**Kick-off: standby battery for base-station racks**

Our telecom customers keep base stations running through mains failures. They want a 48 V LiFePO4 rack battery that can join the batteries already on a site. We plan 4,000 a year.

**Power**
- Carry a 2 kW site for two hours when new, with short peaks of 4 kW.
- The site bus has its plus earthed and runs between 44 and 57 V. The battery must hold whatever voltage the site sets in that range until it is empty, and recharge from the same bus.
- It shares the bus with other modules and older batteries. Prospective fault current is 3 kA.

**Fit**
- 19-inch rack to IEC 60297, 3U: under 133.35 mm high, through a 450 mm opening, on rails that carry the weight.
- At most 490 mm deep overall, and 580 mm wide in front of the rack posts.
- At most 48 kg. Two people lift it; each hand grip must hold half the weight.

**Surroundings**
- Sheltered cabinet, IP20, neighbours directly above and below. There is no forced air and nobody comes to clean filters.
- Full output in air of 25 °C. Reduced output is acceptable up to 50 °C.

**Connections and use**
- All site wiring is reached in front of the posts: two M6 power lugs up to 15 mm wide, an M5 earth lug, two 8P8C data sockets so that modules can be chained, and plug-in screw terminals for alarm contacts.
- The power poles are covered in service, and the cover can't be lost.
- Staff in front of the rack must see the state, hear an alarm, and take the module off the bus without tools.
- If a cell vents, the gas must not be aimed at the person in front.
- A workshop must be able to exchange the electronics without disturbing the cells.

Processes and suppliers are open.

The designer's answer:

**What the site asks of the cells**

Two hours at 2 kW is 4.0 kWh. Fifteen 100 Ah cells of 3.2 V give 15 × 3.2 × 100 = 4.8 kWh, which leaves 0.8 kWh for losses and ageing. A 4 kW peak near the end of discharge, with the string at 40.5 V, draws 4,000 / 40.5 = 99 A before losses. I size the power path for 100 A.

The simplest battery ties the string straight to the bus. Fifteen cells at 57 V would see 3.8 V each, above their 3.65 V limit. Sixteen would survive that, but their voltage would still follow their charge, and older batteries on the bus would set the current. The site wants a voltage it can choose, so a two-way converter stands between string and bus. The string runs from 40.5 to 54.75 V and the bus from 44 to 57 V. Either may be the higher, so the converter must step both up and down. Three phases share the current at about 34 A each.

**Fifteen cells in 3U**

A cell measures 160 × 50 × 118 mm. Laid flat in two layers of equal, straight rows, six fit in each layer, which makes twelve. A further row would need 472 or 480 mm of the 490 mm depth and leave no room for electronics. Standing upright, eight cells at 51 mm pitch take 408 mm across the case, and two rows hold sixteen places. The sixteenth takes a moulded filler that carries the string fuse and the minus bolt. A 55 mm bay in front of the rows lets the stiff main leads bend.

**Holding cells that swell**

Each row is a box of fixed length: two 3 mm S355 end plates welded into a 0.8 mm steel cradle and tied across the top by a 2 mm channel. Foam between the cells is pressed from 1.6 to 1.0 mm at about 0.15 MPa, so the clamp force is 0.15 × 160 × 115 = 2.8 kN.

I allow 9 kN for swollen cells. The plate formula for four supported edges gives 0.45 × 0.49 × 115² / 3² = 324 MPa, against 355 MPa of yield. That isn't proof: 9 kN is a guess, 9.9 kN reaches yield, and the cradle holds the sides only 90 mm up. Measured swelling and a fuller sum must settle the plate's thickness. A 2 mm plate would reach 729 MPa. Tie rods would also work, but a rod beside the cells takes its whole diameter in depth, where the cradle's wall takes 0.8 mm.

Aluminium bars, 30 × 2 mm, join the cells. At the sense-stud hole 54 mm² remains, so they carry 1.85 A/mm² at 100 A. They are laser welded, with a hump that gives as the cells move. Each of the sixteen voltage taps has its own 1 A fuse over its bar.

**Cooling without a fan**

A fan would bring dust and a filter that nobody cleans. The front is therefore the heat sink: an A380 casting, 440 × 129 × 50 mm, with upright fins at 14.85 mm pitch. An extruded sink would give the fins, but the socket windows, terminal bay, screw wells and board bosses would all become machining or extra pieces. At 4,000 a year a die-casting tool makes them in one shot. It asks for 2.5 mm walls, 1° of draft on the shell and 3° on the fins, and one slide for the socket windows.

Heat from the MOSFETs passes through vias in the power board, soft pads and aluminium bars to milled lands in the casting. The chokes press on ring lands through pads of their own.

**The front as one exchangeable unit**

All the electronics sit in the casting. It hooks on two pilots and is held by six M4 screws, so it comes off while the cell rows stay in the tray. The seam lies 18.5 mm ahead of the rack ears' front faces, which keeps the sockets in the left wall clear of the posts.

Both M6 poles stand in a recess on the right, under a clear hinged cover. They pass through the power board without clamping it. A copper link joins the plus pole to its board terminal, and a second 150 A fuse joins the minus pole. Both fuses break 20 kA, against the site's 3 kA. Back-to-back MOSFETs on each side let the controller isolate the module. Eight lamps, a buzzer and one button serve the person in front.

**Lifting and racking**

For lifting I take 43 kg, or 210 N at each grip. The handles are 7 mm stainless rod with a 100 mm span, on 9 mm posts. With free ends the bow sees 210 × 100 / 4 / 33.7 = 156 MPa, and bright-drawn rod gives at least 400 MPa. A 5.5 mm rod would see 322 MPa, a thin margin for a load that could fall on feet. Upright, a bow stands right in front of the rack slots. It therefore folds outward through 90°, and a sprung ball in each post holds it at both ends. A pocket 123 × 36 × 12 mm in each side takes the lifters' fingers.

**How the rest is made**

- Tray and lid are large 1.2 mm DC01 sheets, turret punched and folded. Ledges, pockets, ears, cradles and end plates are smaller and repeat, so they are stamped.
- Terminal block, cover, button collar and filler are injection moulded in flame-retardant plastics. Poles are cold headed from copper.
- Films, foams and pads are cut on steel-rule dies; epoxy-glass liners are routed.
- Cells, fuses, press-fit terminals, lugs, sockets, button and fastenings are bought.

**Order of assembly**

Pockets, ledges and nuts go into the tray. Each cell stack is pressed short, pushed into its box and closed by its channel. The rows are lowered in and screwed to the ledges. Only then are the bars welded on, so the full string voltage doesn't exist while the rows are being screwed down. Taps, sense harness and top liner follow.

The front is completed on the bench. Its main leads go through the left window of the tray before it is hooked on and screwed. The minus lead is bolted first, then the sense plug goes in, and the string fuse is fitted last. Lid, ears and terminal cover close the module.

**Check against the brief**

- 2 kW for two hours: met when new, with 4.8 kWh against 4.0 and at most 0.215 × 2 = 0.43 for losses. Even before losses, a sixth less capacity uses up the margin.
- 4 kW peaks: to be tested. The conductors are sized for 100 A, and on a nearly empty string the losses bring a peak just past that, to 4,215 / 40.5 = 104 A, for which chokes and MOSFETs have yet to be checked. Full output at 25 °C is to be tested too: I estimate 142 °C at the hottest MOSFET between neighbours in 25 °C air, where 175 °C is its limit. The casting round the button reaches 100 °C and would burn a hand. Held to 65 °C, where bare metal starts to burn at a touch, it would shed at most 40 / 75 = 53% of the heat, too little to hold full output. So a plastic collar, clamped under the button's bezel, covers the metal round the button. A fingertip 20 mm wide, centred anywhere on the 12 mm cap, reaches 6 + 10 = 16 mm from its middle, and the collar reaches 18 mm. A hot-surface sign on the lamp panel warns of the rest. Whether that suffices, or the fins need a guard, is to be asked of the buyer. A test at full output in 25 °C air must show that cap and collar are safe to touch.
- Up to 50 °C: to be tested. In warmer air the controller lowers the output so that the casting stays at 100 °C. At 50 °C the front can then shed 50 / 75 = 67% of the heat. The cells' temperature there is still to be worked out.
- Holding 44 to 57 V, recharging, sharing the bus and isolating by the button: to be tested, as the firmware isn't written.
- 3 kA fault current: met for faults behind the fuses, which break 20 kA. A short at the poles themselves is left to the site's own fuse, which the buyer has yet to confirm.
- Rack fit: met in width. The case is 442 mm wide for the 450 mm opening, and the ears are 482.6 mm across. The height isn't shown: 133 mm leaves only 0.35 mm for paint, bends and bowing. If these add up to more, the case must be lowered.
- Depth: met against 490 mm, at 441.7 mm over the button's collar, or 456 mm as the terminal cover swings open.
- Width in front: met by the module, at 528 mm of 580 with the handles folded out. Whether plugs and cables bend within the 70 mm left beside the casting is to be checked.
- Mass: met, at about 43 kg against 48, as taken for the lifting loads.
- Grips: to be tested. By the sum above, each bow holds half the weight in a straight pull. The pockets give only a 12 mm fingertip hold. The cells leave no room for deeper ones, so two slings with hand loops, each rated for 50 kg, must come with every module; they aren't in the model yet. Their removal at the rails is to be tested.
- IP20: to be tested. Open sockets and rear slots rule out a much higher rating.
- Site connections: met in size and place, with all wiring ahead of the posts. Lugs have 16.8 mm between the barriers, but the bolt isn't in the middle of that. The outer barrier stands 7.9 mm from the bolt's middle, so a centred 15 mm lug clears it by 7.9 − 7.5 = 0.4 mm. With the barrier 0.5 mm further in, the lug would just touch. How hot the casting makes the site's cables must be worked out, and their insulation chosen to suit.
- Captive pole cover: to be tested. It snaps onto two pegs, and the pull that springs it off isn't known. It closes over lugs up to 12 mm high, for a 35 mm² tube lug stands 11.5 mm high and would touch a cover 1 mm lower.
- Lamps and alarm: provided; loudness is to be tested.
- Venting: to be tested. Thirty rear slots give 1,577 mm², 7.5 times one cell's vent. Only 0.8 mm lies between top liner and lid, so much of the gas must run along the channels, and some may reach the 25 small buzzer holes in front. A disc of aramid paper, glued on behind them, closes these, and gas presses it against the casting. Loudness is to be tested through it.
- Exchange of electronics: met, but slow. Ears and lid come off to reach the string fuse, and the main leads' ties are cut.
- 4,000 a year: the processes suit it. Tooling is not costed.

One trade-off remains: cells can't be exchanged singly, as their bars are welded on. The red main lead passes the plus outlet's bolt at about 3 mm, so it wears a glass-braid sleeve there, and its cut length needs control. This stays open until the length's tolerance is set.

To the buyer: the tests, sums, questions and unfinished work named above hold up the release.

design.py (build123d, millimetres) builds the pieces and their assembly, and ends with product, the parts list, where each made piece names the folder of its shop programs. Its other words: bodies: what moves as one, the first standing still; joins: how the copies of a body hold; joints: a tree, each at 0 in the pose drawn; holds_by: the pair that keeps a setting, or hand, or load; flexible: thin and springy; stops: copies that meet at the end of a range; followers: pushed along until they touch; springs: their two ends; order: each copy with the way it comes from, and how far; show: about six seconds of the product at work; comes_out: pulls right out; yearly: how many are made in a year; spec: the ratings, loads, sizes and flows of such a product; tools: tool points with their payload; harnesses: wires and cables with their ends, holds and runs, cut to length. Part 1 of 4:

FILE: design.py
"""48 V 100 Ah LiFePO4 rack battery, 3U, with a two-way converter in its finned front."""

from math import acos, atan2, cos, degrees, dist, hypot, radians, sin, sqrt, tan

from build123d import *


# ---- Case. x = 0 is its middle, y = 0 the face of its front wall, z = 0 its underside.
CASE_W, CASE_D, CASE_H = 442, 390, 133
SHEET, SHEET_R, CORNER_GAP = 1.2, 1.2, 0.2
SIDE = CASE_W / 2
BETWEEN_SIDES = SIDE - SHEET - CORNER_GAP
RIM_Z = CASE_H - SHEET - SHEET_R
SKIRT, LID_PLAY = 12, 0.3  # room for two coats and the scatter of the bends
JOGGLE, JOGGLE_Z, JOGGLE_RUN = SHEET + LID_PLAY, 114.5, 5.5  # the rim steps in, so that the lid lies flush
TRAY_RELIEF = 0.4  # past the floor's bends, so that the punch passes inside the rear rim
LID_SCREW_Y, LID_SCREW_Z = (18, 297), 126
LAP_L, LAP_Z, LAP_GAP = 17, (8, 112), 0.05  # tabs of the front and rear walls, inside the side walls
WINDOWS, WINDOW_H, WINDOW_R = [(-107, 174), (45, 50), (147, 94)], 96, 5  # middle and width of each in the front wall; the posts carry the leads
POLE_WINDOW_X, POLE_WINDOW_W, POLE_WINDOW_H = 193, 40, 84  # keeps the wall off the poles, their link and their fuse
GAS_SLOTS, GAS_PITCH, GAS_SLOT_W, GAS_SLOT_L, GAS_Z = 30, 12, 4, 14, 101  # vent gas leaves by the rear wall, away from the operator
POCKET_Y, POCKET_Z, POCKET_L, POCKET_H, POCKET_DEPTH = 188.5, 66.5, 123, 36, 12
POCKET_FLANGE = 14
LEDGE_W, LEDGE_LEG, LEDGE_END = 11, 14, 8

# ---- Rack ears (IEC 60297, 19 inch) and folding handles
RACK_W, RACK_HOLES = 482.6, 465.1
EAR_T, EAR_BEND_R, EAR_H, EAR_R = 2.5, 2, 132, 5
EAR_Y, EAR_Z = 18.5, CASE_H / 2
EAR_LEG, EAR_LEG_H = 16, 104
EAR_SLOT_W, EAR_SLOT_L, EAR_SLOT_PITCH = 7.5, 17, 59
EAR_SCREW_Y, EAR_SCREW_PITCH, EAR_HOLE = 10.5, 79, 4.5
HANDLE_X, HANDLE_SPAN, HANDLE_REACH, HANDLE_D, HANDLE_R = 233, 100, 27.5, 7, 10
TONGUE_T, TONGUE_L, TONGUE_R, PIN_D, EYE_D, HANDLE_SWING = 2.2, 6, 3.75, 2, 2.1, 90
POST_D, POST_H, POST_PIN, POST_SLOT, POST_CHAMFER = 9, 17.25, 14.25, 2.5, 0.8
POST_FLOOR = POST_PIN - HANDLE_D / 2
POST_TAP, POST_BORE, POST_SCREW_L = 5.5, 3.3, 6
BALL_D, DETENT_DEPTH = 3, 0.7  # a sprung ball in each post holds the handle folded or upright
SPRING_D, SPRING_WIRE, SPRING_COILS, SPRING_FREE = 3.1, 0.5, 5, 6.9  # 9 N each: the bow yields at about 4 N

# ---- Front housing and all that it carries. x as above, y up from its middle, z from its back rim toward the viewer.
FRONT_W, FRONT_H, FACE, FRONT_R, FRONT_Z = 440, 129, 50, 3.5, 67.5
WALL, SHELL_DRAFT, CORE_DRAFT, FIN_DRAFT, ROOT_R = 2.5, 1, 1.5, 3, 0.8
BORDER_X, BORDER_Y, EDGE_R = 217, 61.5, 0.5
EDGE_BREAK = 0.4  # the blend round each groove's mouth
FLOOR, LEFT_FLOOR, VEE_FLOOR, CORNER_FLOOR = FACE - 7, FACE - 9, FACE - 11, FACE - 10
FIN_PITCH, FIN_T, FINS = 14.85, 1.8, 7  # FINS each side of the middle one
FIN_END_Y, FIN_END_ANGLE = 59.5, 22
RIB_ANGLE, GROOVE_R = 30, 3
FIRST_RIB = 22.7  # ribs and grooves are placed by the x at which their edges would meet the middle line
GROOVES = [(26.7, 55), (59, 81), (85, 107), (111, 133), (137, 159), (163, None)]
GROOVE_END, SHORT_GROOVE_END, CORNER_START = 198, 170, 200  # along the ribs
BUTTON_FLAT_START, BUTTON_FLAT_EDGE = 117, 180
GROOVE_END_X, STEP_X = 184, 108
PANEL_Y, PANEL_NOSE_X = 28.5, 88.3
VEE_Y = 21.5
PAD_TOP, PAD_Y, PAD_X, PAD_FOOT_Y, PAD_ANGLE = FACE - 6, 44, 7.3, 57, 40
PIT_TOP_Y, LONG_PIT_Y, SHORT_PIT_Y = 16, -26.5, -1
WELL_X, WELL_Y, WELL_D, WELL_SEAT, WELL_HOLE = 209, 54, 12.5, 3, 5.5
PILOT_X, PILOT_Y, PILOT_D, PILOT_H, PILOT_HOLE, PILOT_SLOT = 203.5, 59.5, 3.5, 3.5, 4, 5.5  # the housing hangs on these while it is screwed on
HOOK_W, HOOK_Y, HOOK_PLAY = 1.6, PILOT_Y - 0.7, 0.1  # a notch under each pilot hooks over the front wall
PILOT_HOLE_Y = HOOK_Y - HOOK_PLAY + PILOT_HOLE / 2
LED_X, LED_PITCH, LED_HOLE = (-149, -135), 5, 3.2
BUZZER_X, BUZZER_HOLE, BUZZER_RINGS = -106.7, 1.6, ((4.5, 8), (9, 16))
MEMBRANE_D, MEMBRANE_T = 24, 0.18
LABEL_AT, HOT_LABEL_AT, LABEL_SIDE, LABEL_R, LABEL_T = (-121.3, -19), (-180, -19), 25.5, 3, 0.2
BUTTON_AT, BUTTON_WELL_D, BUTTON_SEAT = (109.3, -15), 23, FACE - 9
BUTTON_THREAD, BUTTON_HOLE, BUTTON_CAP_D, BUTTON_TRAVEL = 16, 16.2, 12, 2
COLLAR_D, COLLAR_T, COLLAR_FLOOR, COLLAR_TOP = 36, 1.5, 1, FACE + 1.7  # its rim stands 0.2 off the face, so that the nut clamps its floor
BUTTON_Z = BUTTON_SEAT + COLLAR_FLOOR
BUTTON_CORE_X = 91
BAY_X, BAY_Y, BAY_FLOOR = 186, 23.7, FACE - 28
SIDE_POCKET_X, SIDE_POCKET_Y = 193.3, 25.7
EARTH_AT = (211.5, 34.3)

# Signal sockets in the left wall: plug-in terminals at 3.81 pitch, and two 8P8C sockets (IEC 60603-7)
PORT_X, PLUG_PITCH, PLUG_Y, PLUG_TONGUE = -FRONT_W / 2, 3.81, {6: 22.5, 4: -5}, 6.7
HEADER_H, HEADER_DEPTH = 7.3, 9.2
RJ45_Y, RJ45_W, RJ45_H, RJ45_DEPTH, PORT_PLAY = -29, 17, 27, 25, 0.7  # draft and coat leave 0.4 of this play
SHIELD_LEGS, SHIELD_HOLE = [(PORT_X + x, RJ45_Y + s * (RJ45_W - 1) / 2) for x in (7, 22) for s in (-1, 1)], 1.6

# Power terminal: two poles for M6 lugs
POLE_X, POLE_PITCH, POLE_HEAD, POLE_HEAD_H, POLE_D, POLE_TOP = 202.5, 20, 14, 3, 11, 31
POLE_CORNER, POLE_CHAMFER = 1.5, 0.5
POLE_KNURL, POLE_TAP, POLE_HOLE = (13, 5), 12, 13  # the knurl, from the top, bites into the terminal block
BLOCK_X0, BLOCK_X1, BLOCK_Y, BLOCK_DECK, BLOCK_TOP, BARRIER = 192, 218.6, 20.1, 30, 42.5, 2
BLOCK_SCREW_X, BLOCK_SCREW_SEAT, SLEEVE_D, SLEEVE_HOLE, SLEEVE_END = 214, 24, 14, 14.5, 16.5
BLOCK_WELL_D, POLE_PLAY, POLE_GRIP, SLEEVE_RIB = 6.2, 0.1, 0.06, 6.5
PIVOT_R, PEG_D, PEG_LEAD_IN = 2.5, 2.4, 30
PIVOT_X, PIVOT_Z = BLOCK_X0 + PIVOT_R, BLOCK_TOP - PIVOT_R
COVER_X0, COVER_X1, COVER_T, COVER_SKIRT, COVER_PLAY = 190.6, 220, 1.2, 6, 0.2
COVER_UNDER = BLOCK_TOP + 0.8
COVER_BEAD_W, COVER_BEAD_H, COVER_DOT_X, COVER_DOT_D, COVER_DOT_H = 2, 0.6, 201, 4, 0.2
CATCH_W, CATCH_L, CATCH_EYE_W, CATCH_EYE_H, CATCH_Z = 5, 8.5, 2.4, 2, 37.4  # the cover's tab, behind the middle barrier
NOSE_W, NOSE_Z, NOSE_TIP, NOSE_GRIP, NOSE_FLANK = 1.6, 36.9, 0.3, 0.6, 55  # it lets go at about 5 N

# Boards and their parts
BOARD_TOP, POWER_T, BOARD_T, DISPLAY_TOP = 11, 2, 1.6, 38.5
POWER_BACK, MANAGER_BACK, DISPLAY_BACK = BOARD_TOP - POWER_T, BOARD_TOP - BOARD_T, DISPLAY_TOP - BOARD_T
POLE_SEAT = POLE_TOP - POLE_HEAD_H
POWER_X, POWER_Y, NOTCH_Y, NOTCH_W = (-97, 214), 58, 43, 24
POWER_SCREWS = [(x, y) for x in (-91, -40, 48, 91, 185) for y in (-53, 53)]
MANAGER_X = (-216.3, -100)
MANAGER_SCREWS = [(x, s * y) for x, y in ((-186, 38), (-114, 53)) for s in (-1, 1)]
DISPLAY_X, DISPLAY_Y = (-166, -97), 14
DISPLAY_SCREWS = [(-161, 9), (-121, -9)]
BOSS_D, BOSS_TAPER, BOSS_TAP, LAND_TAP, EARTH_TAP, TAP_RUNOUT = 6, 0.5, 7.5, 8.5, 9.5, 1.5
# The MOSFETs sit on the power board's rear face. Vias take their heat through it, pads to spreaders, and these are screwed with paste to cast lands.
FET_PAD, CUTOFF_PAD, PAD_SQUEEZE, PAD_RIM, LAND_W = 1.5, 3, 0.25, 1, 5
SPREADER_T, CUTOFF_SPREADER_T, SPREADER_SINK, SCREW_SUNK = 4, 3, 7, 0.14
SPREADER_Z = BOARD_TOP + FET_PAD * (1 - PAD_SQUEEZE)
LAND = SPREADER_Z + SPREADER_T
PHASE_PITCH, FET_PITCH, FET_ROW_Y, LAND_Y, LAND_L, BRIDGE_W = 48, 12, 31, 33.5, 130, 15
CHOKE_X = [(k - 0.5) * PHASE_PITCH for k in range(3)]
CHOKE_SCREWS = [(x + PHASE_PITCH / 2, y) for x in CHOKE_X[:-1] for y in (-16, 16)]  # between the chokes, so that the board can't bow off its pads
BANK_L, BANK_SPREAD, BANK_PAD_W = 4 * FET_PITCH, 12.5, 10
RETURN_AT, RETURN_W = (175.6, -2), 20  # the switch in the site's minus
CUTOFF_AT, CUTOFF_W = (-76, -5), 35  # the switch in the cells' plus; its thick pads follow the board's free edge
BRIDGES_AT = [(CHOKE_X[1], s * LAND_Y) for s in (-1, 1)]
BRIDGE_HOLES, RETURN_HOLES, CUTOFF_HOLES = [(s * PHASE_PITCH / 2, 0) for s in (-1, 1)], [(0, s * FET_PITCH) for s in (-1, 1)], [(-5.5, -6.5), (-5.5, -18.5)]
SPREADER_SCREWS = [(x + u, y + v) for (x, y), holes in [*[(at, BRIDGE_HOLES) for at in BRIDGES_AT], (RETURN_AT, RETURN_HOLES)] for u, v in holes]
CUTOFF_SCREWS = [(CUTOFF_AT[0] + u, CUTOFF_AT[1] + v) for u, v in CUTOFF_HOLES]
CORE_OD, CORE_ID, CORE_H, WINDING, CHOKE_PAD, CHOKE_WASHER = 40, 24, 14.5, 3.5, 4, 0.5
CHOKE_TURNS, CHOKE_PATHS, CHOKE_STRANDS, CHOKE_WIRE, CHOKE_AMPS = 12, 2, 3, 1.5, 34  # 12 uH, about 9 at full current
CORE_R, WIRE_ARCH = 1, 0.4  # the thick wire lies on the core's rims and arches over its flat faces
TAIL_Y, TAIL_W, TAIL_L, TAIL_PLAY = 10, CHOKE_PATHS * CHOKE_STRANDS * CHOKE_WIRE, 4, 0.4
CHOKE_Z, CHOKE_H = BOARD_TOP + CHOKE_WASHER, CORE_H + 2 * WINDING
CHOKE_LAND = CHOKE_Z + CHOKE_H + CHOKE_PAD * (1 - PAD_SQUEEZE)
CAN_D, CAN_H = 16, 25  # each carries 2.3 A of ripple at worst
LINK_CANS = [(x, y) for x in (-71, 105, 122) for y in (32, 49)] + [(-52, 32)]
BUS_CANS = [(99, -32), (105, -49)] + [(x, y) for x in (122, 139, 156) for y in (-32, -49)]
INLETS = [(-88, s * 37.5) for s in (1, -1)]  # the cells' plus and minus
INLET_W, INLET_H, INLET_TAP, INLET_HOLE, INLET_PIN, INLET_PIN_L = 13, 13.5, 10.5, 1.5, 1.13, 3.5  # the square pins' corners cut into the plated holes
INLET_PINS = [(i * 2.54, k * 2.54) for i in range(-2, 3) for k in range(-2, 3)]
# The poles pass through the board. A link joins the plus pole to its outlet terminal and a fuse the minus pole, so that only metal is clamped.
FUSE_HOLES, FUSE_TAG_T = 41, 1.5  # bolted tags, BS 88-4
POLE_LINK_W, POLE_LINK_T, POLE_LINK_ANGLE = 17, 2, 40
OUTLETS = [(POLE_X - FUSE_HOLES * cos(radians(POLE_LINK_ANGLE)), s * (POLE_PITCH / 2 + FUSE_HOLES * sin(radians(POLE_LINK_ANGLE)))) for s in (1, -1)]
POLE_FOOT = POWER_BACK - INLET_H
POLE_L = POLE_TOP - POLE_FOOT
SENSE_PLUG_AT, LINK_PLUGS_AT = (-146, -4), ((-106, -12), (-49, -4))
DISPLAY_PLUGS_AT, BUTTON_PLUG_AT = ((-124, 4), (-164, -12)), (148, 14)

# ---- Cell block: eight cells in the rear row, seven and a filler in the front row
CELL_T, CELL_W, CELL_H, CELL_POLE_H, CELL_POLE_D, CELL_POLES = 50, 160, 115, 3, 16, 97
FILM, END_FILM, PLACES = 0.5, 0.3, 8
# Firm foam covers each face. Pressed to length, a row is clamped with 2.8 kN; with all its cells 0.3 thin or thick, 1.7 or 6.5 kN.
SPACER_T, CELL_GAP = 1.6, 1
CELL_PITCH = CELL_T + CELL_GAP
CELL_X = [(k - (PLACES - 1) / 2) * CELL_PITCH for k in range(PLACES)]
ROW_Y = (138, 303)
ROWS_Y, ROW_PITCH = sum(ROW_Y) / 2, ROW_Y[1] - ROW_Y[0]
STACK = CELL_X[-1] + CELL_T / 2 + END_FILM
CRADLE_T, CRADLE_H, CRADLE_PLAY = 0.8, 90, 0.3
CRADLE_FLOOR = SHEET + CRADLE_T
CELL_Z = CRADLE_FLOOR + FILM
CELL_TOP = CELL_Z + CELL_H
BAR_Z = CELL_TOP + CELL_POLE_H
STRIP_T, STRIP_GAP = 3, 2  # soft foam takes up the scatter in the cells' height
HOLD_Z = CELL_TOP + STRIP_GAP
PLATE_T, PLATE_BEND_R, PLATE_W, PLATE_REACH = 3, 3, CELL_W + 2 * (FILM + CRADLE_PLAY), 216  # a row passes the pockets with 1 a side
WELD_NUT_W, WELD_NUT_H = 7, 3.5  # DIN 928 M4
LEDGE_Z = HOLD_Z - PLATE_T - WELD_NUT_H
ROW_SCREW_X, ROW_SCREW_PITCH, NOTCH_X, NOTCH_R = 213.3, 60, 210.3, 2
LEAD_NOTCH_W, LEAD_NOTCH_H = 46, 20
HOLD_W, HOLD_H, HOLD_T, VENT_L, VENT_W, DIE_PILOT = 36, 11, 2, 20, 12, 4
HOLD_END_H, HOLD_END_X, HOLD_RAMP = 5, 189, 10  # the walls are low where the loom crosses them
LIFT_X, LIFT_D, LIFT_H, LIFT_HOLE = CELL_X[-1] - CELL_PITCH / 2, 9, 3.4, 4.8  # raised eyes for the hoist's hooks
RIVET_X, RIVET_Y, RIVET_D, RIVET_HOLE = 212.3, 8, 3, 3.1  # a pair bears 4 kN; swollen cells pull with 2.4
STRIP_W, STRIP_WINDOW = 32, 34
BAR_W, BAR_T, BAR_END, HUMP_H, HUMP_TOP, HUMP_RUN = 30, 2, 13, 2, 5, 5
BAR_R, SIGHT_HOLE, PLATE_R = 3, 4, 3
STUD_D, STUD_L, STUD_OFF = 3, 6, 10  # each bar's stud for its sense wire, so far along and across from a pole
RING_D, RING_T, RING_L, RING_BARREL, RING_AXIS, RING_GRIP = 5.5, 0.8, 10, 2.6, 1.7, 3
TAP_FUSE_D, TAP_FUSE_L, TAP_FUSE_LEAD = 3.2, 10, 1.2  # it lies over its own bar, so that no unfused wire leaves that
FILLER_DECK, FILLER_SEAT, FILLER_WALL, FILLER_RIB, FILLER_BOSS, FILLER_GUSSET = 84, 97, 2.5, 1.8, 15, 24
SEAT_Z = CELL_Z + FILLER_SEAT
FUSE_X, FUSE_Y = 188, 186  # it lifts straight out behind the hold-down bar
MINUS_AT = (170, ROW_Y[0] - CELL_POLES / 2)
PLUS_BAR_X, BAR_DROP = 183, 12
LUG_T, LUG_W, LUG_L, LUG_D, LUG_AXIS, LEAD_D = 2, 15, 30, 11, 6, 10.1
LUG_PALM, LUG_SLEEVE_L, LUG_SLEEVE_T = 18, 18, 0.6
ARCH_Y, ARCH_W, ARCH_L, ARCH_GAP, ARCH_SPLAY = 69, 12, 12.5, 6, 3  # the red lead is tied to an arch on the filler block, 4 clear of the minus bar
ARCH_AT, ARCH_TOP = (FUSE_X - CELL_X[-1], ARCH_Y - ROW_Y[0]), FILLER_SEAT + LUG_AXIS - LEAD_D / 2
FILLER_BOLTS = [(FUSE_X, FUSE_Y + FUSE_HOLES / 2), (FUSE_X, FUSE_Y - FUSE_HOLES / 2), MINUS_AT]
FILLER_BOSSES = [(x - CELL_X[-1], y - ROW_Y[0]) for x, y in FILLER_BOLTS]
SENSOR_X, SENSOR_Y, SENSOR_L, SENSOR_H = 19.5, 42, 12, 2.5

# ---- Wiring. A way is a free length and the points through which the fitter leads it.
# The main leads bear 163 A, more than their fuse. No PVC is used, for the casting reaches 100 C: sleeves are of silicone-coated glass braid.
MAIN_WIRE, FINE_WIRE, BUTTON_WIRE, WIRE_D, TAPE_T = "35 mm2 silicone", "AWG26 PTFE", "AWG24 silicone", 0.87, 0.3
TIED_SLACK = 0.2  # in a straight stretch between two ties
PLUS_BEND, MINUS_BEND = (138, [178, 36, 110], [150, 18, 111]), (147, [162, 26, 88], [128, 15, 42])
SADDLE_X = (0, 85)
SADDLE_L, SADDLE_W, SADDLE_T, SADDLE_SLOT, SADDLE_OFF, SADDLE_STUD_L = 14, 12, 2, 5.2, 13, 8  # for ties 4.8 wide
SADDLE_STUDS = [(x, y - s * SADDLE_OFF) for x in SADDLE_X for (_, y), s in zip(INLETS, (1, -1))]
# The sense wires' lanes lie outside the hold-down bars, whose walls shield them from the vents
LANE_Y, BRANCH_RUN, BRANCH_L = 26.5, 10, 20  # a branch joins its lane so far along from its stud or thermistor
LANE_TURNS = {(0, -1): 28, (0, 1): 31.5, (1, -1): 79, (1, 1): 113}  # by row and side, from a lane's last tie to the trunk
MOUNT_W, MOUNT_H, MOUNT_T, MOUNT_SLOT = 9.5, 3.5, 1, 3  # for ties 2.5 wide
TRIM_T, TRIM_H, TRIM_L = 0.5, 1.5, 18
WINDOW_TRIM_T, WINDOW_TRIM_H, WINDOW_TRIM_GRIP, WINDOW_TRIM_FLARE = 0.8, 6, 0.05, 0.5
LOOM_X, LOOM_Z = -198.5, HOLD_Z + (HOLD_END_H + TRIM_T + HOLD_H) / 2  # the trunk runs forward over the left end cells
LOOM_TIE_OFF, LOOM_EXIT_Y, LOOM_FORK = 40, 66, 8
LOOM_TIES_Y = (LOOM_EXIT_Y, ROW_Y[0] - LOOM_TIE_OFF, ROW_Y[0] + LOOM_TIE_OFF, ROW_Y[1] - LOOM_TIE_OFF)
LOOM_RISE_L, LOOM_FALL_L, LOOM_DROP, LINK_L = 32.5, 48.5, (130, [-178, 36, 84]), 85
CLAMP_BOSSES, CLAMP_SEAT = [(-140, -33.5), (124, 6.5)], 29  # in the front housing: P-clips keep the wires under the boards off pads and bosses
CLAMP_BORE, CLAMP_T, CLAMP_W, CLAMP_OFF = 3.2, 1, 7, 6.5
DISPLAY_WAYS = (52, (-122, -8, 18), (-124, -22, 22)), (90, (-168, -24, 26), (-184, -10, 28), (-176, -3, 32))
BUTTON_WAYS = (50, (139, -8, 23)), (90, (104, 6, 25), (116, 14, 27), (140, 14, 33))

# ---- Fastenings
M3_HOLE, M4_HOLE, M6_HOLE = 3.4, 4.8, 6.6
CLINCH_HOLE, LID_NUT_HOLE, CLINCH_SHANK = 5.4, 4.2, 0.9  # self-clinching nuts M4 and M3
SUNK_HEAD, SUNK_L = 6.4, 8
LID_HEAD, LID_SINK, LID_HOLE, LID_SCREW_L = 5.5, 6.3, 4.7, 6  # ISO 7046 M3, in a countersink to ISO 15065
CONE_WASHER_T, TOOTHED_WASHER_T = 1.5, 0.5
TERMINAL_SCREW_L, TERMINAL_WASHERS = 9, ((12.5, 1.5), (10, 1.5))  # M6x12, less its plain and spring washers
INLET_BOLT_L = 12 - CONE_WASHER_T
INSERT_D, INSERT_L, INSERT_FLANGE, INSERT_FLANGE_T, INSERT_TAPER = 8.5, 11, 13, 1.5, 1

ON = (Align.CENTER, Align.CENTER, Align.MIN)
UNDER = (Align.CENTER, Align.CENTER, Align.MAX)
BOTH = (-1, 1)


# ======================================================================== Shapes that several pieces use


def outline(corners, radius=0):
    """A face through corners (x, y) or (x, y, radius)."""
    if sum(a[0] * b[1] - b[0] * a[1] for a, b in zip(corners, [*corners[1:], corners[0]])) < 0:
        corners = corners[::-1]
    with BuildSketch() as sketch:
        Polygon(*[c[:2] for c in corners], align=None)
        for x, y, *own in corners:
            if r := own[0] if own else radius:
                fillet(sketch.vertices().sort_by_distance((x, y, 0))[0], r)
    return sketch.face()


def box_corners(x0, x1, y0, y1):
    return [(x0, y0), (x1, y0), (x1, y1), (x0, y1)]


def flipped(corners, sx=1, sy=1):
    return [(sx * x, sy * y, *rest) for x, y, *rest in corners]


def both_ways(half):
    """A line from left to right, from its right half."""
    return flipped(half, -1)[::-1] + half


def drafted(face, start, end, draft, radius=0):
    """The face, drawn from z = start to z = end, narrowing by the draft, with its far edges rounded."""
    with BuildPart() as prism:
        extrude(face, abs(end - start), dir=(0, 0, 1), taper=draft)
        if radius:
            fillet(prism.faces().sort_by(Axis.Z)[-1].edges(), radius)
        if end < start:
            mirror(about=Plane.XY, mode=Mode.REPLACE)
    return Pos(0, 0, start) * prism.part


def ridges(part):
    """The sharp outside edges of a solid."""
    sides = {}
    for face in part.faces():
        for edge in face.edges():
            sides.setdefault(edge, []).append(face.normal_at(edge @ 0.5))
    return [edge for edge, normals in sides.items() if normals[0].cross(normals[-1]).dot(edge % 0.5) > sin(radians(15))]


def bent(middle, thickness, radius):
    """The section of a bent sheet, from the corners of its middle line and the inside radius."""
    ways = [(Vector(b) - Vector(a)).normalized() for a, b in zip(middle, middle[1:])]
    sides = {1: [], -1: []}
    for corner, before, after in zip(middle, [ways[0], *ways], [*ways, ways[-1]]):
        across = Vector(0, 0, 1).cross(before + after) / (1 + before.dot(after))
        turn = before.cross(after).Z
        for side, found in sides.items():
            point = Vector(corner) + across * (side * thickness / 2)
            found.append((point.X, point.Y, 0 if abs(turn) < 1e-9 else radius + thickness * (side * turn < 0)))
    return outline(sides[1] + sides[-1][::-1])


def flat_sheet(length, width, thickness, radius=2):
    with BuildPart() as sheet:
        with BuildSketch():
            RectangleRounded(length, width, radius)
        extrude(amount=thickness)
    return sheet.part


# ======================================================================== Case


def joggled(face, inward):
    """The middle line of a tray wall, from the floor to the rim."""
    low, high = face + inward * SHEET / 2, face + inward * (SHEET / 2 + JOGGLE)
    return [(low, SHEET / 2), (low, JOGGLE_Z), (high, JOGGLE_Z + JOGGLE_RUN), (high, RIM_Z)]


def side_wall(sx, inset=0):
    """The plane of a side wall, facing into the case; its x runs along the case's -sx * y, its y up."""
    return Plane((sx * (SIDE - inset), 0, 0), x_dir=(0, -sx, 0), z_dir=(-sx, 0, 0))


WELLS = [(x, y) for x in (-WELL_X, 0, WELL_X) for y in (-WELL_Y, WELL_Y)]
TRAY_ACROSS = joggled(-SIDE, 1)[::-1] + joggled(SIDE, -1)
TRAY_ALONG = [(SHEET / 2, CASE_H - SHEET), (SHEET / 2, SHEET / 2), *joggled(CASE_D, -1)]
LAP_X = SIDE - 1.5 * SHEET - LAP_GAP
LAP_ROOT = LAP_X - 1.5 * SHEET - SHEET_R  # where the reliefs above and below a tab end
LAP_LINE = [(LAP_ROOT, SHEET / 2), (LAP_X, SHEET / 2), (LAP_X, LAP_L)]


def make_tray():
    bend, edge = SHEET + SHEET_R, BETWEEN_SIDES
    rear_edge = [(CASE_D, JOGGLE_Z), (CASE_D - JOGGLE, JOGGLE_Z + JOGGLE_RUN), (CASE_D - JOGGLE, CASE_H), (CASE_D, CASE_H)]
    side_edge = [(edge, JOGGLE_Z), (edge - JOGGLE, JOGGLE_Z + JOGGLE_RUN), (edge - JOGGLE, CASE_H), (edge, CASE_H)]
    with BuildPart() as tray:
        # Front wall, floor and rear wall, trimmed to stand between the side walls
        extrude(Plane.YZ * bent(TRAY_ALONG, SHEET, SHEET_R), edge, both=True)
        for sx in BOTH:
            extrude(Plane.XZ * outline(flipped(side_edge, sx)), CASE_D, dir=(0, 1, 0), mode=Mode.SUBTRACT)
        # A tab laps each upright corner; the ear screws clamp the front ones
        with Locations((0, CASE_D / 2, LAP_Z[0] - SHEET)), PolarLocations(LAP_ROOT, 2):
            Box(LAP_L, CASE_D, LAP_Z[1] - LAP_Z[0] + 2 * SHEET, align=(Align.MIN, Align.CENTER, Align.MIN), mode=Mode.SUBTRACT)
        for wall in (Pos(0, 0, LAP_Z[0]), Pos(0, CASE_D, LAP_Z[0]) * Rot(0, 0, 180)):
            for sx in BOTH:
                extrude(wall * bent(flipped(LAP_LINE, sx), SHEET, SHEET_R), LAP_Z[1] - LAP_Z[0], dir=(0, 0, 1))
        with BuildPart():
            extrude(Plane.XZ * bent(TRAY_ACROSS, SHEET, SHEET_R), CASE_D, dir=(0, 1, 0))
            extrude(Plane.YZ * outline(rear_edge), SIDE, both=True, mode=Mode.SUBTRACT)
            with Locations((0, 0, 0), (0, CASE_D, 0)):
                Box(CASE_W, 2 * bend, 2 * bend, mode=Mode.SUBTRACT)
        # Corner reliefs
        with Locations(*[(sx * SIDE, y, 0) for sx in BOTH for y in (0, CASE_D)]):
            Box(*[2 * (bend + TRAY_RELIEF)] * 3, mode=Mode.SUBTRACT)
        with BuildSketch(Plane.XZ.shift_origin((0, 0, FRONT_Z))):
            for x, width in WINDOWS:
                with Locations((x, 0)):
                    RectangleRounded(width, WINDOW_H, WINDOW_R)
            with Locations((POLE_WINDOW_X, 0)):
                RectangleRounded(POLE_WINDOW_W, POLE_WINDOW_H, WINDOW_R)
            with Locations(*WELLS):
                Circle(CLINCH_HOLE / 2)
            with Locations(*SADDLE_STUDS):
                Circle(STUD_D / 2)
            for sx, width in zip(BOTH, (PILOT_HOLE, PILOT_SLOT)):
                with Locations((sx * PILOT_X, PILOT_HOLE_Y)):
                    Rectangle(width, PILOT_HOLE)
        extrude(amount=-SHEET, mode=Mode.SUBTRACT)
        with BuildSketch(Plane.XZ.offset(-CASE_D)):
            with Locations((0, GAS_Z)), GridLocations(GAS_PITCH, 0, GAS_SLOTS, 1):
                SlotOverall(GAS_SLOT_L, GAS_SLOT_W, rotation=90)
        extrude(amount=SHEET, mode=Mode.SUBTRACT)
        for sx in BOTH:
            with BuildSketch(side_wall(sx)):
                with Locations(*[(-sx * EAR_SCREW_Y, EAR_Z + s * EAR_SCREW_PITCH / 2) for s in BOTH]):
                    Circle(CLINCH_HOLE / 2)
                with Locations(*[(-sx * y, LID_SCREW_Z) for y in LID_SCREW_Y]):
                    Circle(LID_NUT_HOLE / 2)
                with Locations((-sx * POCKET_Y, POCKET_Z)):
                    Rectangle(POCKET_L, POCKET_H)
            extrude(amount=SHEET + JOGGLE, mode=Mode.SUBTRACT)
    return tray.part


LID_ACROSS = both_ways([(SIDE - SHEET / 2, CASE_H - SHEET / 2), (SIDE - SHEET / 2, CASE_H - SKIRT)])
LID_ALONG = [(0, CASE_H - SHEET / 2), (CASE_D - SHEET / 2, CASE_H - SHEET / 2), (CASE_D - SHEET / 2, CASE_H - SKIRT)]
LID_SCREWS = [Pos(sx * SIDE, y, LID_SCREW_Z) * Rot(0, sx * 90, 0) for sx in BOTH for y in LID_SCREW_Y]


def make_lid():
    bend = SHEET + SHEET_R
    with BuildPart() as lid:
        extrude(Plane.XZ * bent(LID_ACROSS, SHEET, SHEET_R), CASE_D, dir=(0, 1, 0))
        with Locations((0, CASE_D, CASE_H)):
            Box(CASE_W, 2 * bend, 2 * bend, mode=Mode.SUBTRACT)
        extrude(Plane.YZ * bent(LID_ALONG, SHEET, SHEET_R), BETWEEN_SIDES, both=True)
        with Locations(*[(sx * SIDE, CASE_D, CASE_H) for sx in BOTH]):  # corner reliefs
            Box(*[2 * (bend + CORNER_GAP)] * 3, mode=Mode.SUBTRACT)
        with Locations(*LID_SCREWS):
            CounterSinkHole(LID_HOLE / 2, LID_SINK / 2, SHEET, 90)
    return lid.part


POCKET_BACK = POCKET_DEPTH - SHEET / 2
POCKET_HAT = both_ways([((POCKET_H + SHEET) / 2, POCKET_BACK), ((POCKET_H + SHEET) / 2, SHEET / 2), (POCKET_H / 2 + POCKET_FLANGE, SHEET / 2)])
POCKET_ENDS = both_ways([((POCKET_L + SHEET) / 2, POCKET_BACK), ((POCKET_L + SHEET) / 2, CORNER_GAP)])


def make_lifting_pocket():
    """A hat section with folded ends. z = 0 lies on the inside of the wall."""
    end, tip, bend = (POCKET_L + SHEET) / 2, POCKET_H / 2 + POCKET_FLANGE, SHEET + SHEET_R
    with BuildPart() as pocket:
        extrude(Plane.YZ * bent(POCKET_HAT, SHEET, SHEET_R), POCKET_L / 2 - CORNER_GAP, both=True)
        with Locations(*[(s * (end + SHEET / 2), 0, POCKET_DEPTH) for s in BOTH]):
            Box(2 * bend, 2 * tip, 2 * bend, mode=Mode.SUBTRACT)
        extrude(Plane.XZ * bent(POCKET_ENDS, SHEET, SHEET_R), POCKET_H / 2 - CORNER_GAP, both=True)
        with Locations((0, 0, POCKET_DEPTH)), GridLocations(POCKET_L + 2 * SHEET, POCKET_H + 2 * SHEET, 2, 2):  # corner reliefs
            Box(*[2 * (bend + CORNER_GAP)] * 3, mode=Mode.SUBTRACT)
    return pocket.part


LEDGE_HOLES = [s * ROW_PITCH / 2 + k * ROW_SCREW_PITCH for s in BOTH for k in (-1, 0, 1)]
LEDGE_LINE = [(SIDE - SHEET - LEDGE_W, LEDGE_Z - SHEET / 2), (SIDE - 1.5 * SHEET, LEDGE_Z - SHEET / 2), (SIDE - 1.5 * SHEET, LEDGE_Z - LEDGE_LEG)]


def make_ledge():
    """The angle on each side wall to which the cell rows are screwed."""
    with BuildPart() as ledge:
        extrude(Plane.XZ * bent(LEDGE_LINE, SHEET, SHEET_R), max(LEDGE_HOLES) + LEDGE_END, both=True)
        with Locations(*[(ROW_SCREW_X, y, LEDGE_Z) for y in LEDGE_HOLES]):
            Hole(M4_HOLE / 2)
    return ledge.part


EAR_FLAT = SIDE + EAR_T + EAR_BEND_R
EAR_LINE = [(SIDE + EAR_T / 2, EAR_Y - EAR_LEG), (SIDE + EAR_T / 2, EAR_Y + EAR_T / 2), (RACK_W / 2, EAR_Y + EAR_T / 2)]
# The upper half of the face; the bend's relief is one sheet wide
EAR_WING = [(EAR_FLAT, EAR_LEG_H / 2), (EAR_FLAT + EAR_T / 2, EAR_LEG_H / 2, 1), (EAR_FLAT + EAR_T / 2, EAR_LEG_H / 2 + EAR_T, 1),
            (SIDE + 0.5, EAR_LEG_H / 2 + EAR_T, 1.5), (SIDE + 0.5, EAR_H / 2, 1.5), (RACK_W / 2, EAR_H / 2, EAR_R)]
POST_SCREWS = [Pos(HANDLE_X, EAR_Y + EAR_T, s * HANDLE_SPAN / 2) * Rot(-90, 0, 0) for s in BOTH]
EAR_SCREWS = [Pos(SIDE + EAR_T, EAR_SCREW_Y, s * EAR_SCREW_PITCH / 2) * Rot(0, 90, 0) for s in BOTH]


def make_rack_ear():
    """The right ear, about its mid height; turned over, it is the left one. Its face and slots are to IEC 60297."""
    with BuildPart() as ear:
        extrude(bent(EAR_LINE, EAR_T, EAR_BEND_R), EAR_LEG_H / 2, both=True)
        fillet(ear.edges().filter_by(Axis.X).group_by(Axis.Y)[0], EAR_R)
        extrude(Plane.XZ.offset(-EAR_Y) * outline(EAR_WING + flipped(EAR_WING, sy=-1)[::-1]), EAR_T, dir=(0, 1, 0))
        with BuildSketch(Plane.XZ.offset(-EAR_Y)):
            with Locations(*[(RACK_HOLES / 2, s * EAR_SLOT_PITCH / 2) for s in BOTH]):
                SlotOverall(EAR_SLOT_L, EAR_SLOT_W, rotation=90)
        extrude(amount=-EAR_T, mode=Mode.SUBTRACT)
        with Locations(*POST_SCREWS, *EAR_SCREWS):
            CounterSinkHole(EAR_HOLE / 2, SUNK_HEAD / 2, EAR_T, 90)
    return ear.part


def make_handle():
    """The rivets lie on the z axis and the bow points to +x."""
    r, half = HANDLE_D / 2, HANDLE_SPAN / 2
    with BuildPart() as handle:
        with BuildLine(Plane.XZ):
            FilletPolyline((-r, half), (HANDLE_REACH, half), (HANDLE_REACH, -half), (-r, -half), radius=HANDLE_R)
        with BuildSketch(Plane.YZ.offset(-r)):
            with Locations((0, half)):
                Circle(r)
        sweep()
        # A tongue at each end
        with Locations(*[(0, 0, s * half + k * (TONGUE_T + r) / 2) for s in BOTH for k in BOTH]):
            Box(2 * TONGUE_L, HANDLE_D, r, mode=Mode.SUBTRACT)
        # One corner is rounded to swing; the other is the heel that stops the handle upright
        with BuildSketch():
            with Locations((TONGUE_R - r, r - TONGUE_R)):
                Rectangle(HANDLE_D, HANDLE_D, align=(Align.MAX, Align.MIN))
                Circle(TONGUE_R, mode=Mode.SUBTRACT)
        extrude(amount=HANDLE_SPAN, both=True, mode=Mode.SUBTRACT)
        Hole(EYE_D / 2)
        with PolarLocations(r - DETENT_DEPTH + BALL_D / 2, 2, 90, 2 * HANDLE_SWING):  # notches for the ball
            Hole(BALL_D / 2)
    return handle.part


def make_handle_post():
    with BuildPart() as post:
        Cylinder(POST_D / 2, POST_H, align=ON)
        chamfer(post.edges().sort_by(Axis.Z)[-1], POST_CHAMFER)
        with Locations((0, 0, POST_FLOOR)):
            Box(POST_D, POST_SLOT, POST_H, align=ON, mode=Mode.SUBTRACT)
        with Locations(Pos(0, 0, POST_PIN) * Rot(90, 0, 0)):
            Hole(EYE_D / 2)
        with Locations(Rot(180, 0, 0)):  # tapped M4; the drilled hole runs on into the slot and guides the ball
            Hole(2, POST_TAP)
            Hole(POST_BORE / 2, POST_FLOOR)
    return post.part


BALL_Z, SPRING_Z = POST_FLOOR + DETENT_DEPTH - BALL_D / 2, POST_SCREW_L - EAR_T  # the spring stands on the post's screw
SPRING_L = BALL_Z - sqrt(BALL_D**2 - (SPRING_D - 2 * SPRING_WIRE) ** 2) / 2 - SPRING_Z  # the ball sits in its last coil


def make_detent_spring():
    """The room that its coils fill."""
    return sleeve(SPRING_D, SPRING_D - 2 * SPRING_WIRE, 0, SPRING_L)


# ======================================================================== Front housing

RUN = 1 / tan(radians(RIB_ANGLE))
BACKING = WALL / sin(radians(RIB_ANGLE))  # one wall, measured along x across a rib


def at_y(edge, y, *radius):
    """The point of a rib's edge at that height."""
    return (edge + abs(y) * RUN, y, *radius)


def at_x(edge, x, *radius):
    return (x, (x - edge) / RUN, *radius)


def at_end(edge, end, *radius):
    """The point of a rib's edge on a line square to the ribs, that far from the middle of the face."""
    c, s = cos(radians(RIB_ANGLE)), sin(radians(RIB_ANGLE))
    return (edge + (end - edge * c) * c, (end - edge * c) * s, *radius)


def crossing(falling, rising, *radius):
    """Where a falling edge meets a rising one."""
    return ((falling + rising) / 2, (falling - rising) / 2 / RUN, *radius)


def chevron(outer, upper, inner):
    return [(outer, 0, 4.5), *upper, (inner, 0, 2.5), *flipped(upper, sy=-1)[::-1]]

def slanted_pockets():
    """Corners and floor of each pocket between the slanted ribs."""
    (a0, a1), (b0, b1), (c0, c1), (d0, d1), (e0, e1), (f0, _) = GROOVES
    top = lambda g0, g1: [at_y(g0, BORDER_Y), at_y(g1, BORDER_Y)]
    end = lambda g0, g1, at=GROOVE_END: [at_end(g0, at), at_end(g1, at)]
    panel = lambda g0, g1: [at_y(g1, PANEL_Y), at_y(g0, PANEL_Y)]
    beside_bay = lambda x: [(SIDE_POCKET_X, SIDE_POCKET_Y, 2), at_x(e0, SIDE_POCKET_X, 2), at_x(e0, x), (x, SIDE_POCKET_Y, 2)]
    right = [
        chevron(a0, top(a0, a1), a1),
        [(b0, 0, 4.5), *top(b0, b1), (b1, 0, 2.5), crossing(b1, c1, 2.5), crossing(b0, c1, 2)],
        [(c0, 0, 4), *end(c0, c1), crossing(c0, c1, 2)],
        flipped(top(b0, b1), sy=-1) + [crossing(edge, BUTTON_FLAT_EDGE) for edge in (b1, b0)],
        flipped(end(c0, c1), sy=-1) + [crossing(edge, BUTTON_FLAT_EDGE) for edge in (c1, c0)],
        chevron(d0, end(d0, d1, SHORT_GROOVE_END), d1),
        chevron(e0, [at_x(e0, GROOVE_END_X), at_x(e1, GROOVE_END_X, 2)], e1),
        [(f0, 0, 4), at_x(f0, GROOVE_END_X, 4), *flipped([at_x(f0, GROOVE_END_X, 4)], sy=-1)],
    ]
    left = [top(b0, b1) + panel(b0, b1), end(c0, c1) + panel(c0, c1), end(d0, d1) + panel(d0, d1)]
    corner_x = (CORNER_START - BORDER_Y * sin(radians(RIB_ANGLE))) / cos(radians(RIB_ANGLE))
    corner = [(corner_x, BORDER_Y, 2), (BORDER_X, BORDER_Y, 2), at_x(d1, BORDER_X, 2), at_end(d1, CORNER_START)]
    return [
        *[(corners, FLOOR) for corners in right],
        *[(flipped(corners, -1, sy), LEFT_FLOOR) for corners in left for sy in BOTH],
        *[(flipped(corner, sx, sy), CORNER_FLOOR) for sx in BOTH for sy in BOTH],
        (flipped(beside_bay(BORDER_X), sy=-1), CORNER_FLOOR),
        (beside_bay(FRONT_W / 2 + 6), CORNER_FLOOR),  # the earth pad, open to the side
    ]


def panel_groove():
    """The groove round the nose of the lamp panel; its two arms lie a step deeper."""
    outer, inner = GROOVES[0]
    half = [at_x(outer, 5 * FIN_PITCH + FIN_T / 2, 2), at_y(outer, BORDER_Y), at_y(inner, BORDER_Y), at_x(inner, PANEL_NOSE_X)]
    with BuildPart() as groove:
        add(drafted(outline(flipped(half + flipped(half, sy=-1)[::-1], -1), GROOVE_R), FACE, LEFT_FLOOR, FIN_DRAFT, ROOT_R))
        step = [(-STEP_X - 1, LEFT_FLOOR - 1), (-STEP_X, FLOOR, 1), (0, FLOOR), (0, LEFT_FLOOR - 1)]
        extrude(Plane.XZ * outline(step), FRONT_H, both=True, mode=Mode.SUBTRACT)
    return groove.part


def pad_corners():
    """The pad round the upper middle screw, out to the second fin each side."""
    foot_x = PAD_X + (PAD_FOOT_Y - PAD_Y) / tan(radians(PAD_ANGLE))
    half = [(PAD_X, PAD_Y), (foot_x, PAD_FOOT_Y, 3), (2 * FIN_PITCH, PAD_FOOT_Y), (2 * FIN_PITCH, FRONT_H)]
    return half + flipped(half, -1)[::-1]


def vee_corners(y):
    reach = 6 * FIN_PITCH
    return [(0, y), (reach, y + reach / RUN), (reach, FRONT_H), (-reach, FRONT_H), (-reach, y + reach / RUN)]


def fin_gaps():
    """The air between the upright fins, open at top and bottom, deeper inside the two vees."""
    out, gaps = FRONT_H / 2 + 6, []
    for k in range(-FINS - 1, FINS + 1):
        x0, x1 = k * FIN_PITCH + FIN_T / 2, (k + 1) * FIN_PITCH - FIN_T / 2
        if -5 <= k < 2:
            gaps.append(outline(box_corners(x0, x1, -out, out)))
            continue
        near, far = sorted((abs(x0), abs(x1)))
        beyond = [at_y(FIRST_RIB, out, 2)] if near > FINS * FIN_PITCH else [at_x(FIRST_RIB, far, 1.6), (far, out, 2)]
        gaps += [outline(flipped([(near, out, 2), at_x(FIRST_RIB, near), *beyond], 1 if k > 0 else -1, sy), GROOVE_R) for sy in BOTH]
    with BuildPart() as air:
        add([drafted(gap, FACE, VEE_FLOOR, FIN_DRAFT) for gap in gaps])
        with BuildPart(mode=Mode.SUBTRACT):
            Box(FRONT_W, 2 * FRONT_H, FLOOR, align=ON)
            for sy in BOTH:
                add(drafted(outline(flipped(vee_corners(VEE_Y), sy=sy)), FLOOR, VEE_FLOOR - 1, 10), mode=Mode.SUBTRACT)
                pad = Pos(0, 0, PAD_TOP) * outline(flipped(pad_corners(), sy=sy))
                extrude(pad, PAD_TOP - VEE_FLOOR + 2, dir=(0, -sy * sin(radians(5)), -cos(radians(5))))
        fillet([edge for edge in air.edges() if edge.bounding_box().max.Z < FACE - 1], EDGE_R)
    return air.part


def fin_ends():
    """What is taken off the upper ends of the fins: a slope along the edge, and one round the screw pad."""
    slope, out = tan(radians(FIN_END_ANGLE)), FRONT_H / 2 + 2
    field = [at_y(FIRST_RIB, PAD_Y), at_y(FIRST_RIB, out + 4)]
    with BuildPart() as ends:
        wedge = [(FIN_END_Y, FACE), (out, FACE), (out, FACE - (out - FIN_END_Y) / slope)]
        extrude(Plane.YZ * outline(wedge), FRONT_W / 2, both=True)
        add(drafted(outline(field + flipped(field, -1)[::-1]), FACE, FACE - 20, FIN_DRAFT), mode=Mode.INTERSECT)
        with BuildPart():
            extrude(Pos(0, 0, PAD_TOP) * outline(pad_corners()), 8, dir=Vector(0, -slope, 1).normalized())
            Box(3 * FIN_PITCH, 2 * out, 3 * FACE, mode=Mode.INTERSECT)
    return ends.part


PITS = [(-5 * FIN_PITCH + FIN_T, -4 * FIN_PITCH - FIN_T, LONG_PIT_Y, PIT_TOP_Y),
        (0.6 - PANEL_NOSE_X, -5 * FIN_PITCH - 1.5, SHORT_PIT_Y, PIT_TOP_Y)]


def pit_land_corners(margin):
    """The land behind the two pits."""
    (x1, x2, y0, y2), (x0, _, y1, _) = PITS
    x0, x1, x2, y0, y1, y2 = x0 - margin, x1 - margin, x2 + margin, y0 - margin, y1 - margin, y2 + margin
    return [(x0, y2), (x0, y1), (x1, y1), (x1, y0), (x2, y0), (x2, y2)]


def disc(d, at=(0, 0)):
    with BuildSketch() as sketch:
        with Locations(at):
            Circle(d / 2)
    return sketch.face()


def flared_foot(half, root):
    return [(half + BOSS_TAPER, root - ROOT_R), (half + BOSS_TAPER + 2 * ROOT_R, root + ROOT_R)]


def board_boss(root, seat):
    with BuildPart() as boss:
        revolve(Plane.XZ * outline([(0, seat), (BOSS_D / 2, seat), *flared_foot(BOSS_D / 2, root), (0, root + ROOT_R)]), Axis.Z)
    return boss.part


def housing_room(stock=0):
    """The room for the electronics: it follows the front at one wall's distance, less lands and bosses with their stock."""
    x, y, top, ceiling = FRONT_W / 2, FRONT_H / 2, FACE - WALL, FLOOR - WALL
    inside = outline(box_corners(WALL - x, x - WALL, WALL - y, y - WALL), 2)
    (_, a1), (_, b1), (_, c1), (d0, d1), (e0, _) = [(g0 - BACKING, g1 + BACKING) for g0, g1 in GROOVES[:-1]]
    between = lambda g0, g1, start, end: [at_end(g0, start), at_end(g1, start), at_end(g1, end), at_end(g0, end)]
    panel = [at_x(a1, PANEL_NOSE_X + WALL), at_y(a1, PANEL_Y - WALL), at_y(d1, PANEL_Y - WALL), at_x(d1, x + 5)]
    flat = ((a1 + b1) / 2, d0)
    beside_button = flipped([at_end(edge, BUTTON_FLAT_START) for edge in flat], sy=-1) + [crossing(edge, BUTTON_FLAT_EDGE - BACKING) for edge in flat[::-1]]
    beside_bay = between(c1, e0 - 2 * ROOT_R, SHORT_GROOVE_END + WALL, CORNER_START - WALL - ROOT_R)
    grown = lambda z, draft: (ceiling - z) * tan(radians(draft))
    with BuildPart() as room:
        add(drafted(inside, 0, top, SHELL_DRAFT + 0.3))
        with BuildPart(mode=Mode.SUBTRACT):
            with Locations((0, 0, ceiling)):
                Box(FRONT_W, FRONT_H, FACE, align=ON)
            add(drafted(outline(box_corners(-x, WALL - STEP_X, -y, y)), ceiling, LEFT_FLOOR - WALL, 10))
            add([drafted(outline(flipped(vee_corners(VEE_Y - WALL), sy=sy)), ceiling, VEE_FLOOR - WALL, 10) for sy in BOTH])
            # The lamp panel and the wide flats are cored out from behind
            cored = [flipped(panel + flipped(panel, sy=-1)[::-1], -1), beside_button, beside_bay, flipped(beside_bay, sy=-1)]
            add([drafted(outline(corners, 2), LEFT_FLOOR - WALL, top, FIN_DRAFT) for corners in cored], mode=Mode.SUBTRACT)
            add(drafted(disc(5, (BUTTON_CORE_X, BUTTON_AT[1])), ceiling, top, FIN_DRAFT), mode=Mode.SUBTRACT)
        # Behind the corner pockets, the pockets beside the terminal, its bay, the button and the pits
        corner = box_corners(WELL_X - WELL_D - WALL, x + 5, WELL_Y - WELL_D - 0.5, y + 5)
        hanging = [drafted(outline(flipped(corner, -1, sy), 3), top, CORNER_FLOOR - WALL, FIN_DRAFT) for sy in BOTH]
        behind = [at_x(e0, SIDE_POCKET_X - WALL), at_end(e0, CORNER_START - WALL), (SIDE_POCKET_X - 2 * WALL, y + 4), (x + 5, y + 4)]
        hanging.append(drafted(outline(behind + flipped(behind, sy=-1)[::-1]), top, CORNER_FLOOR - WALL, FIN_DRAFT))
        hanging.append(drafted(outline(box_corners(BAY_X - WALL, x + 9, -BAY_Y - WALL, BAY_Y + WALL), 4), top, BAY_FLOOR - WALL, 2, 2))
        hanging.append(drafted(disc(BUTTON_WELL_D + 2 * WALL, BUTTON_AT), top, BUTTON_SEAT - WALL, FIN_DRAFT))
        hanging.append(drafted(outline(pit_land_corners(WALL), 2), ceiling, LAND - stock, CORE_DRAFT))
        reach = WELL_D / 2 + WALL
        hanging += [drafted(outline(flipped(both_ways([(reach, WELL_Y - reach, reach - 1), (reach, y + 5)]), sy=sy)), top, -1, SHELL_DRAFT) for sy in BOTH]
        hanging += [drafted(outline(flipped([(WELL_X - reach, WELL_Y - reach, reach), (x + 5, WELL_Y - reach), (x + 5, y + 5), (WELL_X - reach, y + 5)], sx, sy)), top, -1, SHELL_DRAFT)
                    for sx in BOTH for sy in BOTH]
        # Lands for the bridges and the return switch
        for lx, ly, length, width in [*[(*at, LAND_L, LAND_W) for at in BRIDGES_AT], (*RETURN_AT, LAND_W, BANK_L)]:
            half_l, half_w = length / 2 + grown(LAND, CORE_DRAFT), width / 2 + grown(LAND, CORE_DRAFT)
            hanging.append(drafted(outline(box_corners(lx - half_l, lx + half_l, ly - half_w, ly + half_w), 2), ceiling, LAND - stock, CORE_DRAFT))
        # Ribs that tie the boards' bosses to the walls, and bosses for the earth and terminal screws
        hanging += [drafted(outline(box_corners(bx - 1.5, bx + 1.5, by, by / abs(by) * y)), ceiling, BOARD_TOP + 4, 1)
                    for bx, by in POWER_SCREWS + MANAGER_SCREWS[2:]]
        ex, ey = EARTH_AT
        hanging.append(drafted(outline(box_corners(ex - 5, x + 9, ey - 5, ey + 5), 4.5), ceiling, CORNER_FLOOR - 14, CORE_DRAFT))
        hanging += [drafted(outline(box_corners(BLOCK_SCREW_X - 3.2, x + 9, s * POLE_PITCH / 2 - 3.2, s * POLE_PITCH / 2 + 3.2), 3), BAY_FLOOR, BAY_FLOOR - 7, FIN_DRAFT)
                    for s in BOTH]
        add(hanging, mode=Mode.SUBTRACT)
        fillet([edge for edge in ridges(room.part) if edge.center().Z > VEE_FLOOR - 2 * WALL], ROOT_R)
        # Bosses for boards, spreaders and wire clips, and ring lands for the chokes, with flared feet
        for places, seat in ((POWER_SCREWS + CHOKE_SCREWS + MANAGER_SCREWS, BOARD_TOP - stock), (SPREADER_SCREWS + CUTOFF_SCREWS, LAND - stock), (CLAMP_BOSSES, CLAMP_SEAT)):
            for bx, by in places:
                root = (LEFT_FLOOR if bx < -STEP_X else VEE_FLOOR if abs(by) > VEE_Y + abs(bx) / RUN else FLOOR) - WALL
                add(Pos(bx, by) * board_boss(root, seat), mode=Mode.SUBTRACT)
        add([Pos(at) * board_boss(top, DISPLAY_TOP) for at in DISPLAY_SCREWS], mode=Mode.SUBTRACT)
        ring = (CORE_OD + CORE_ID) / 4
        for cx in CHOKE_X:
            section = both_ways([(LAND_W / 2, CHOKE_LAND), *flared_foot(LAND_W / 2, ceiling)])
            revolve(Plane.XZ * Pos(cx + ring, 0) * outline(section), Axis((cx, 0, 0), (0, 0, 1)), mode=Mode.SUBTRACT)
    return room.part


LEDS = [(x, (1.5 - k) * LED_PITCH) for x in LED_X for k in range(4)]
POLES = [(POLE_X, s * POLE_PITCH / 2) for s in (1, -1)]
BLOCK_SCREWS = [(BLOCK_SCREW_X, y) for _, y in POLES]
PORTS = [(y, ways * PLUG_PITCH + 1.4, HEADER_H) for ways, y in PLUG_Y.items()] + [(RJ45_Y, RJ45_W, RJ45_H)]
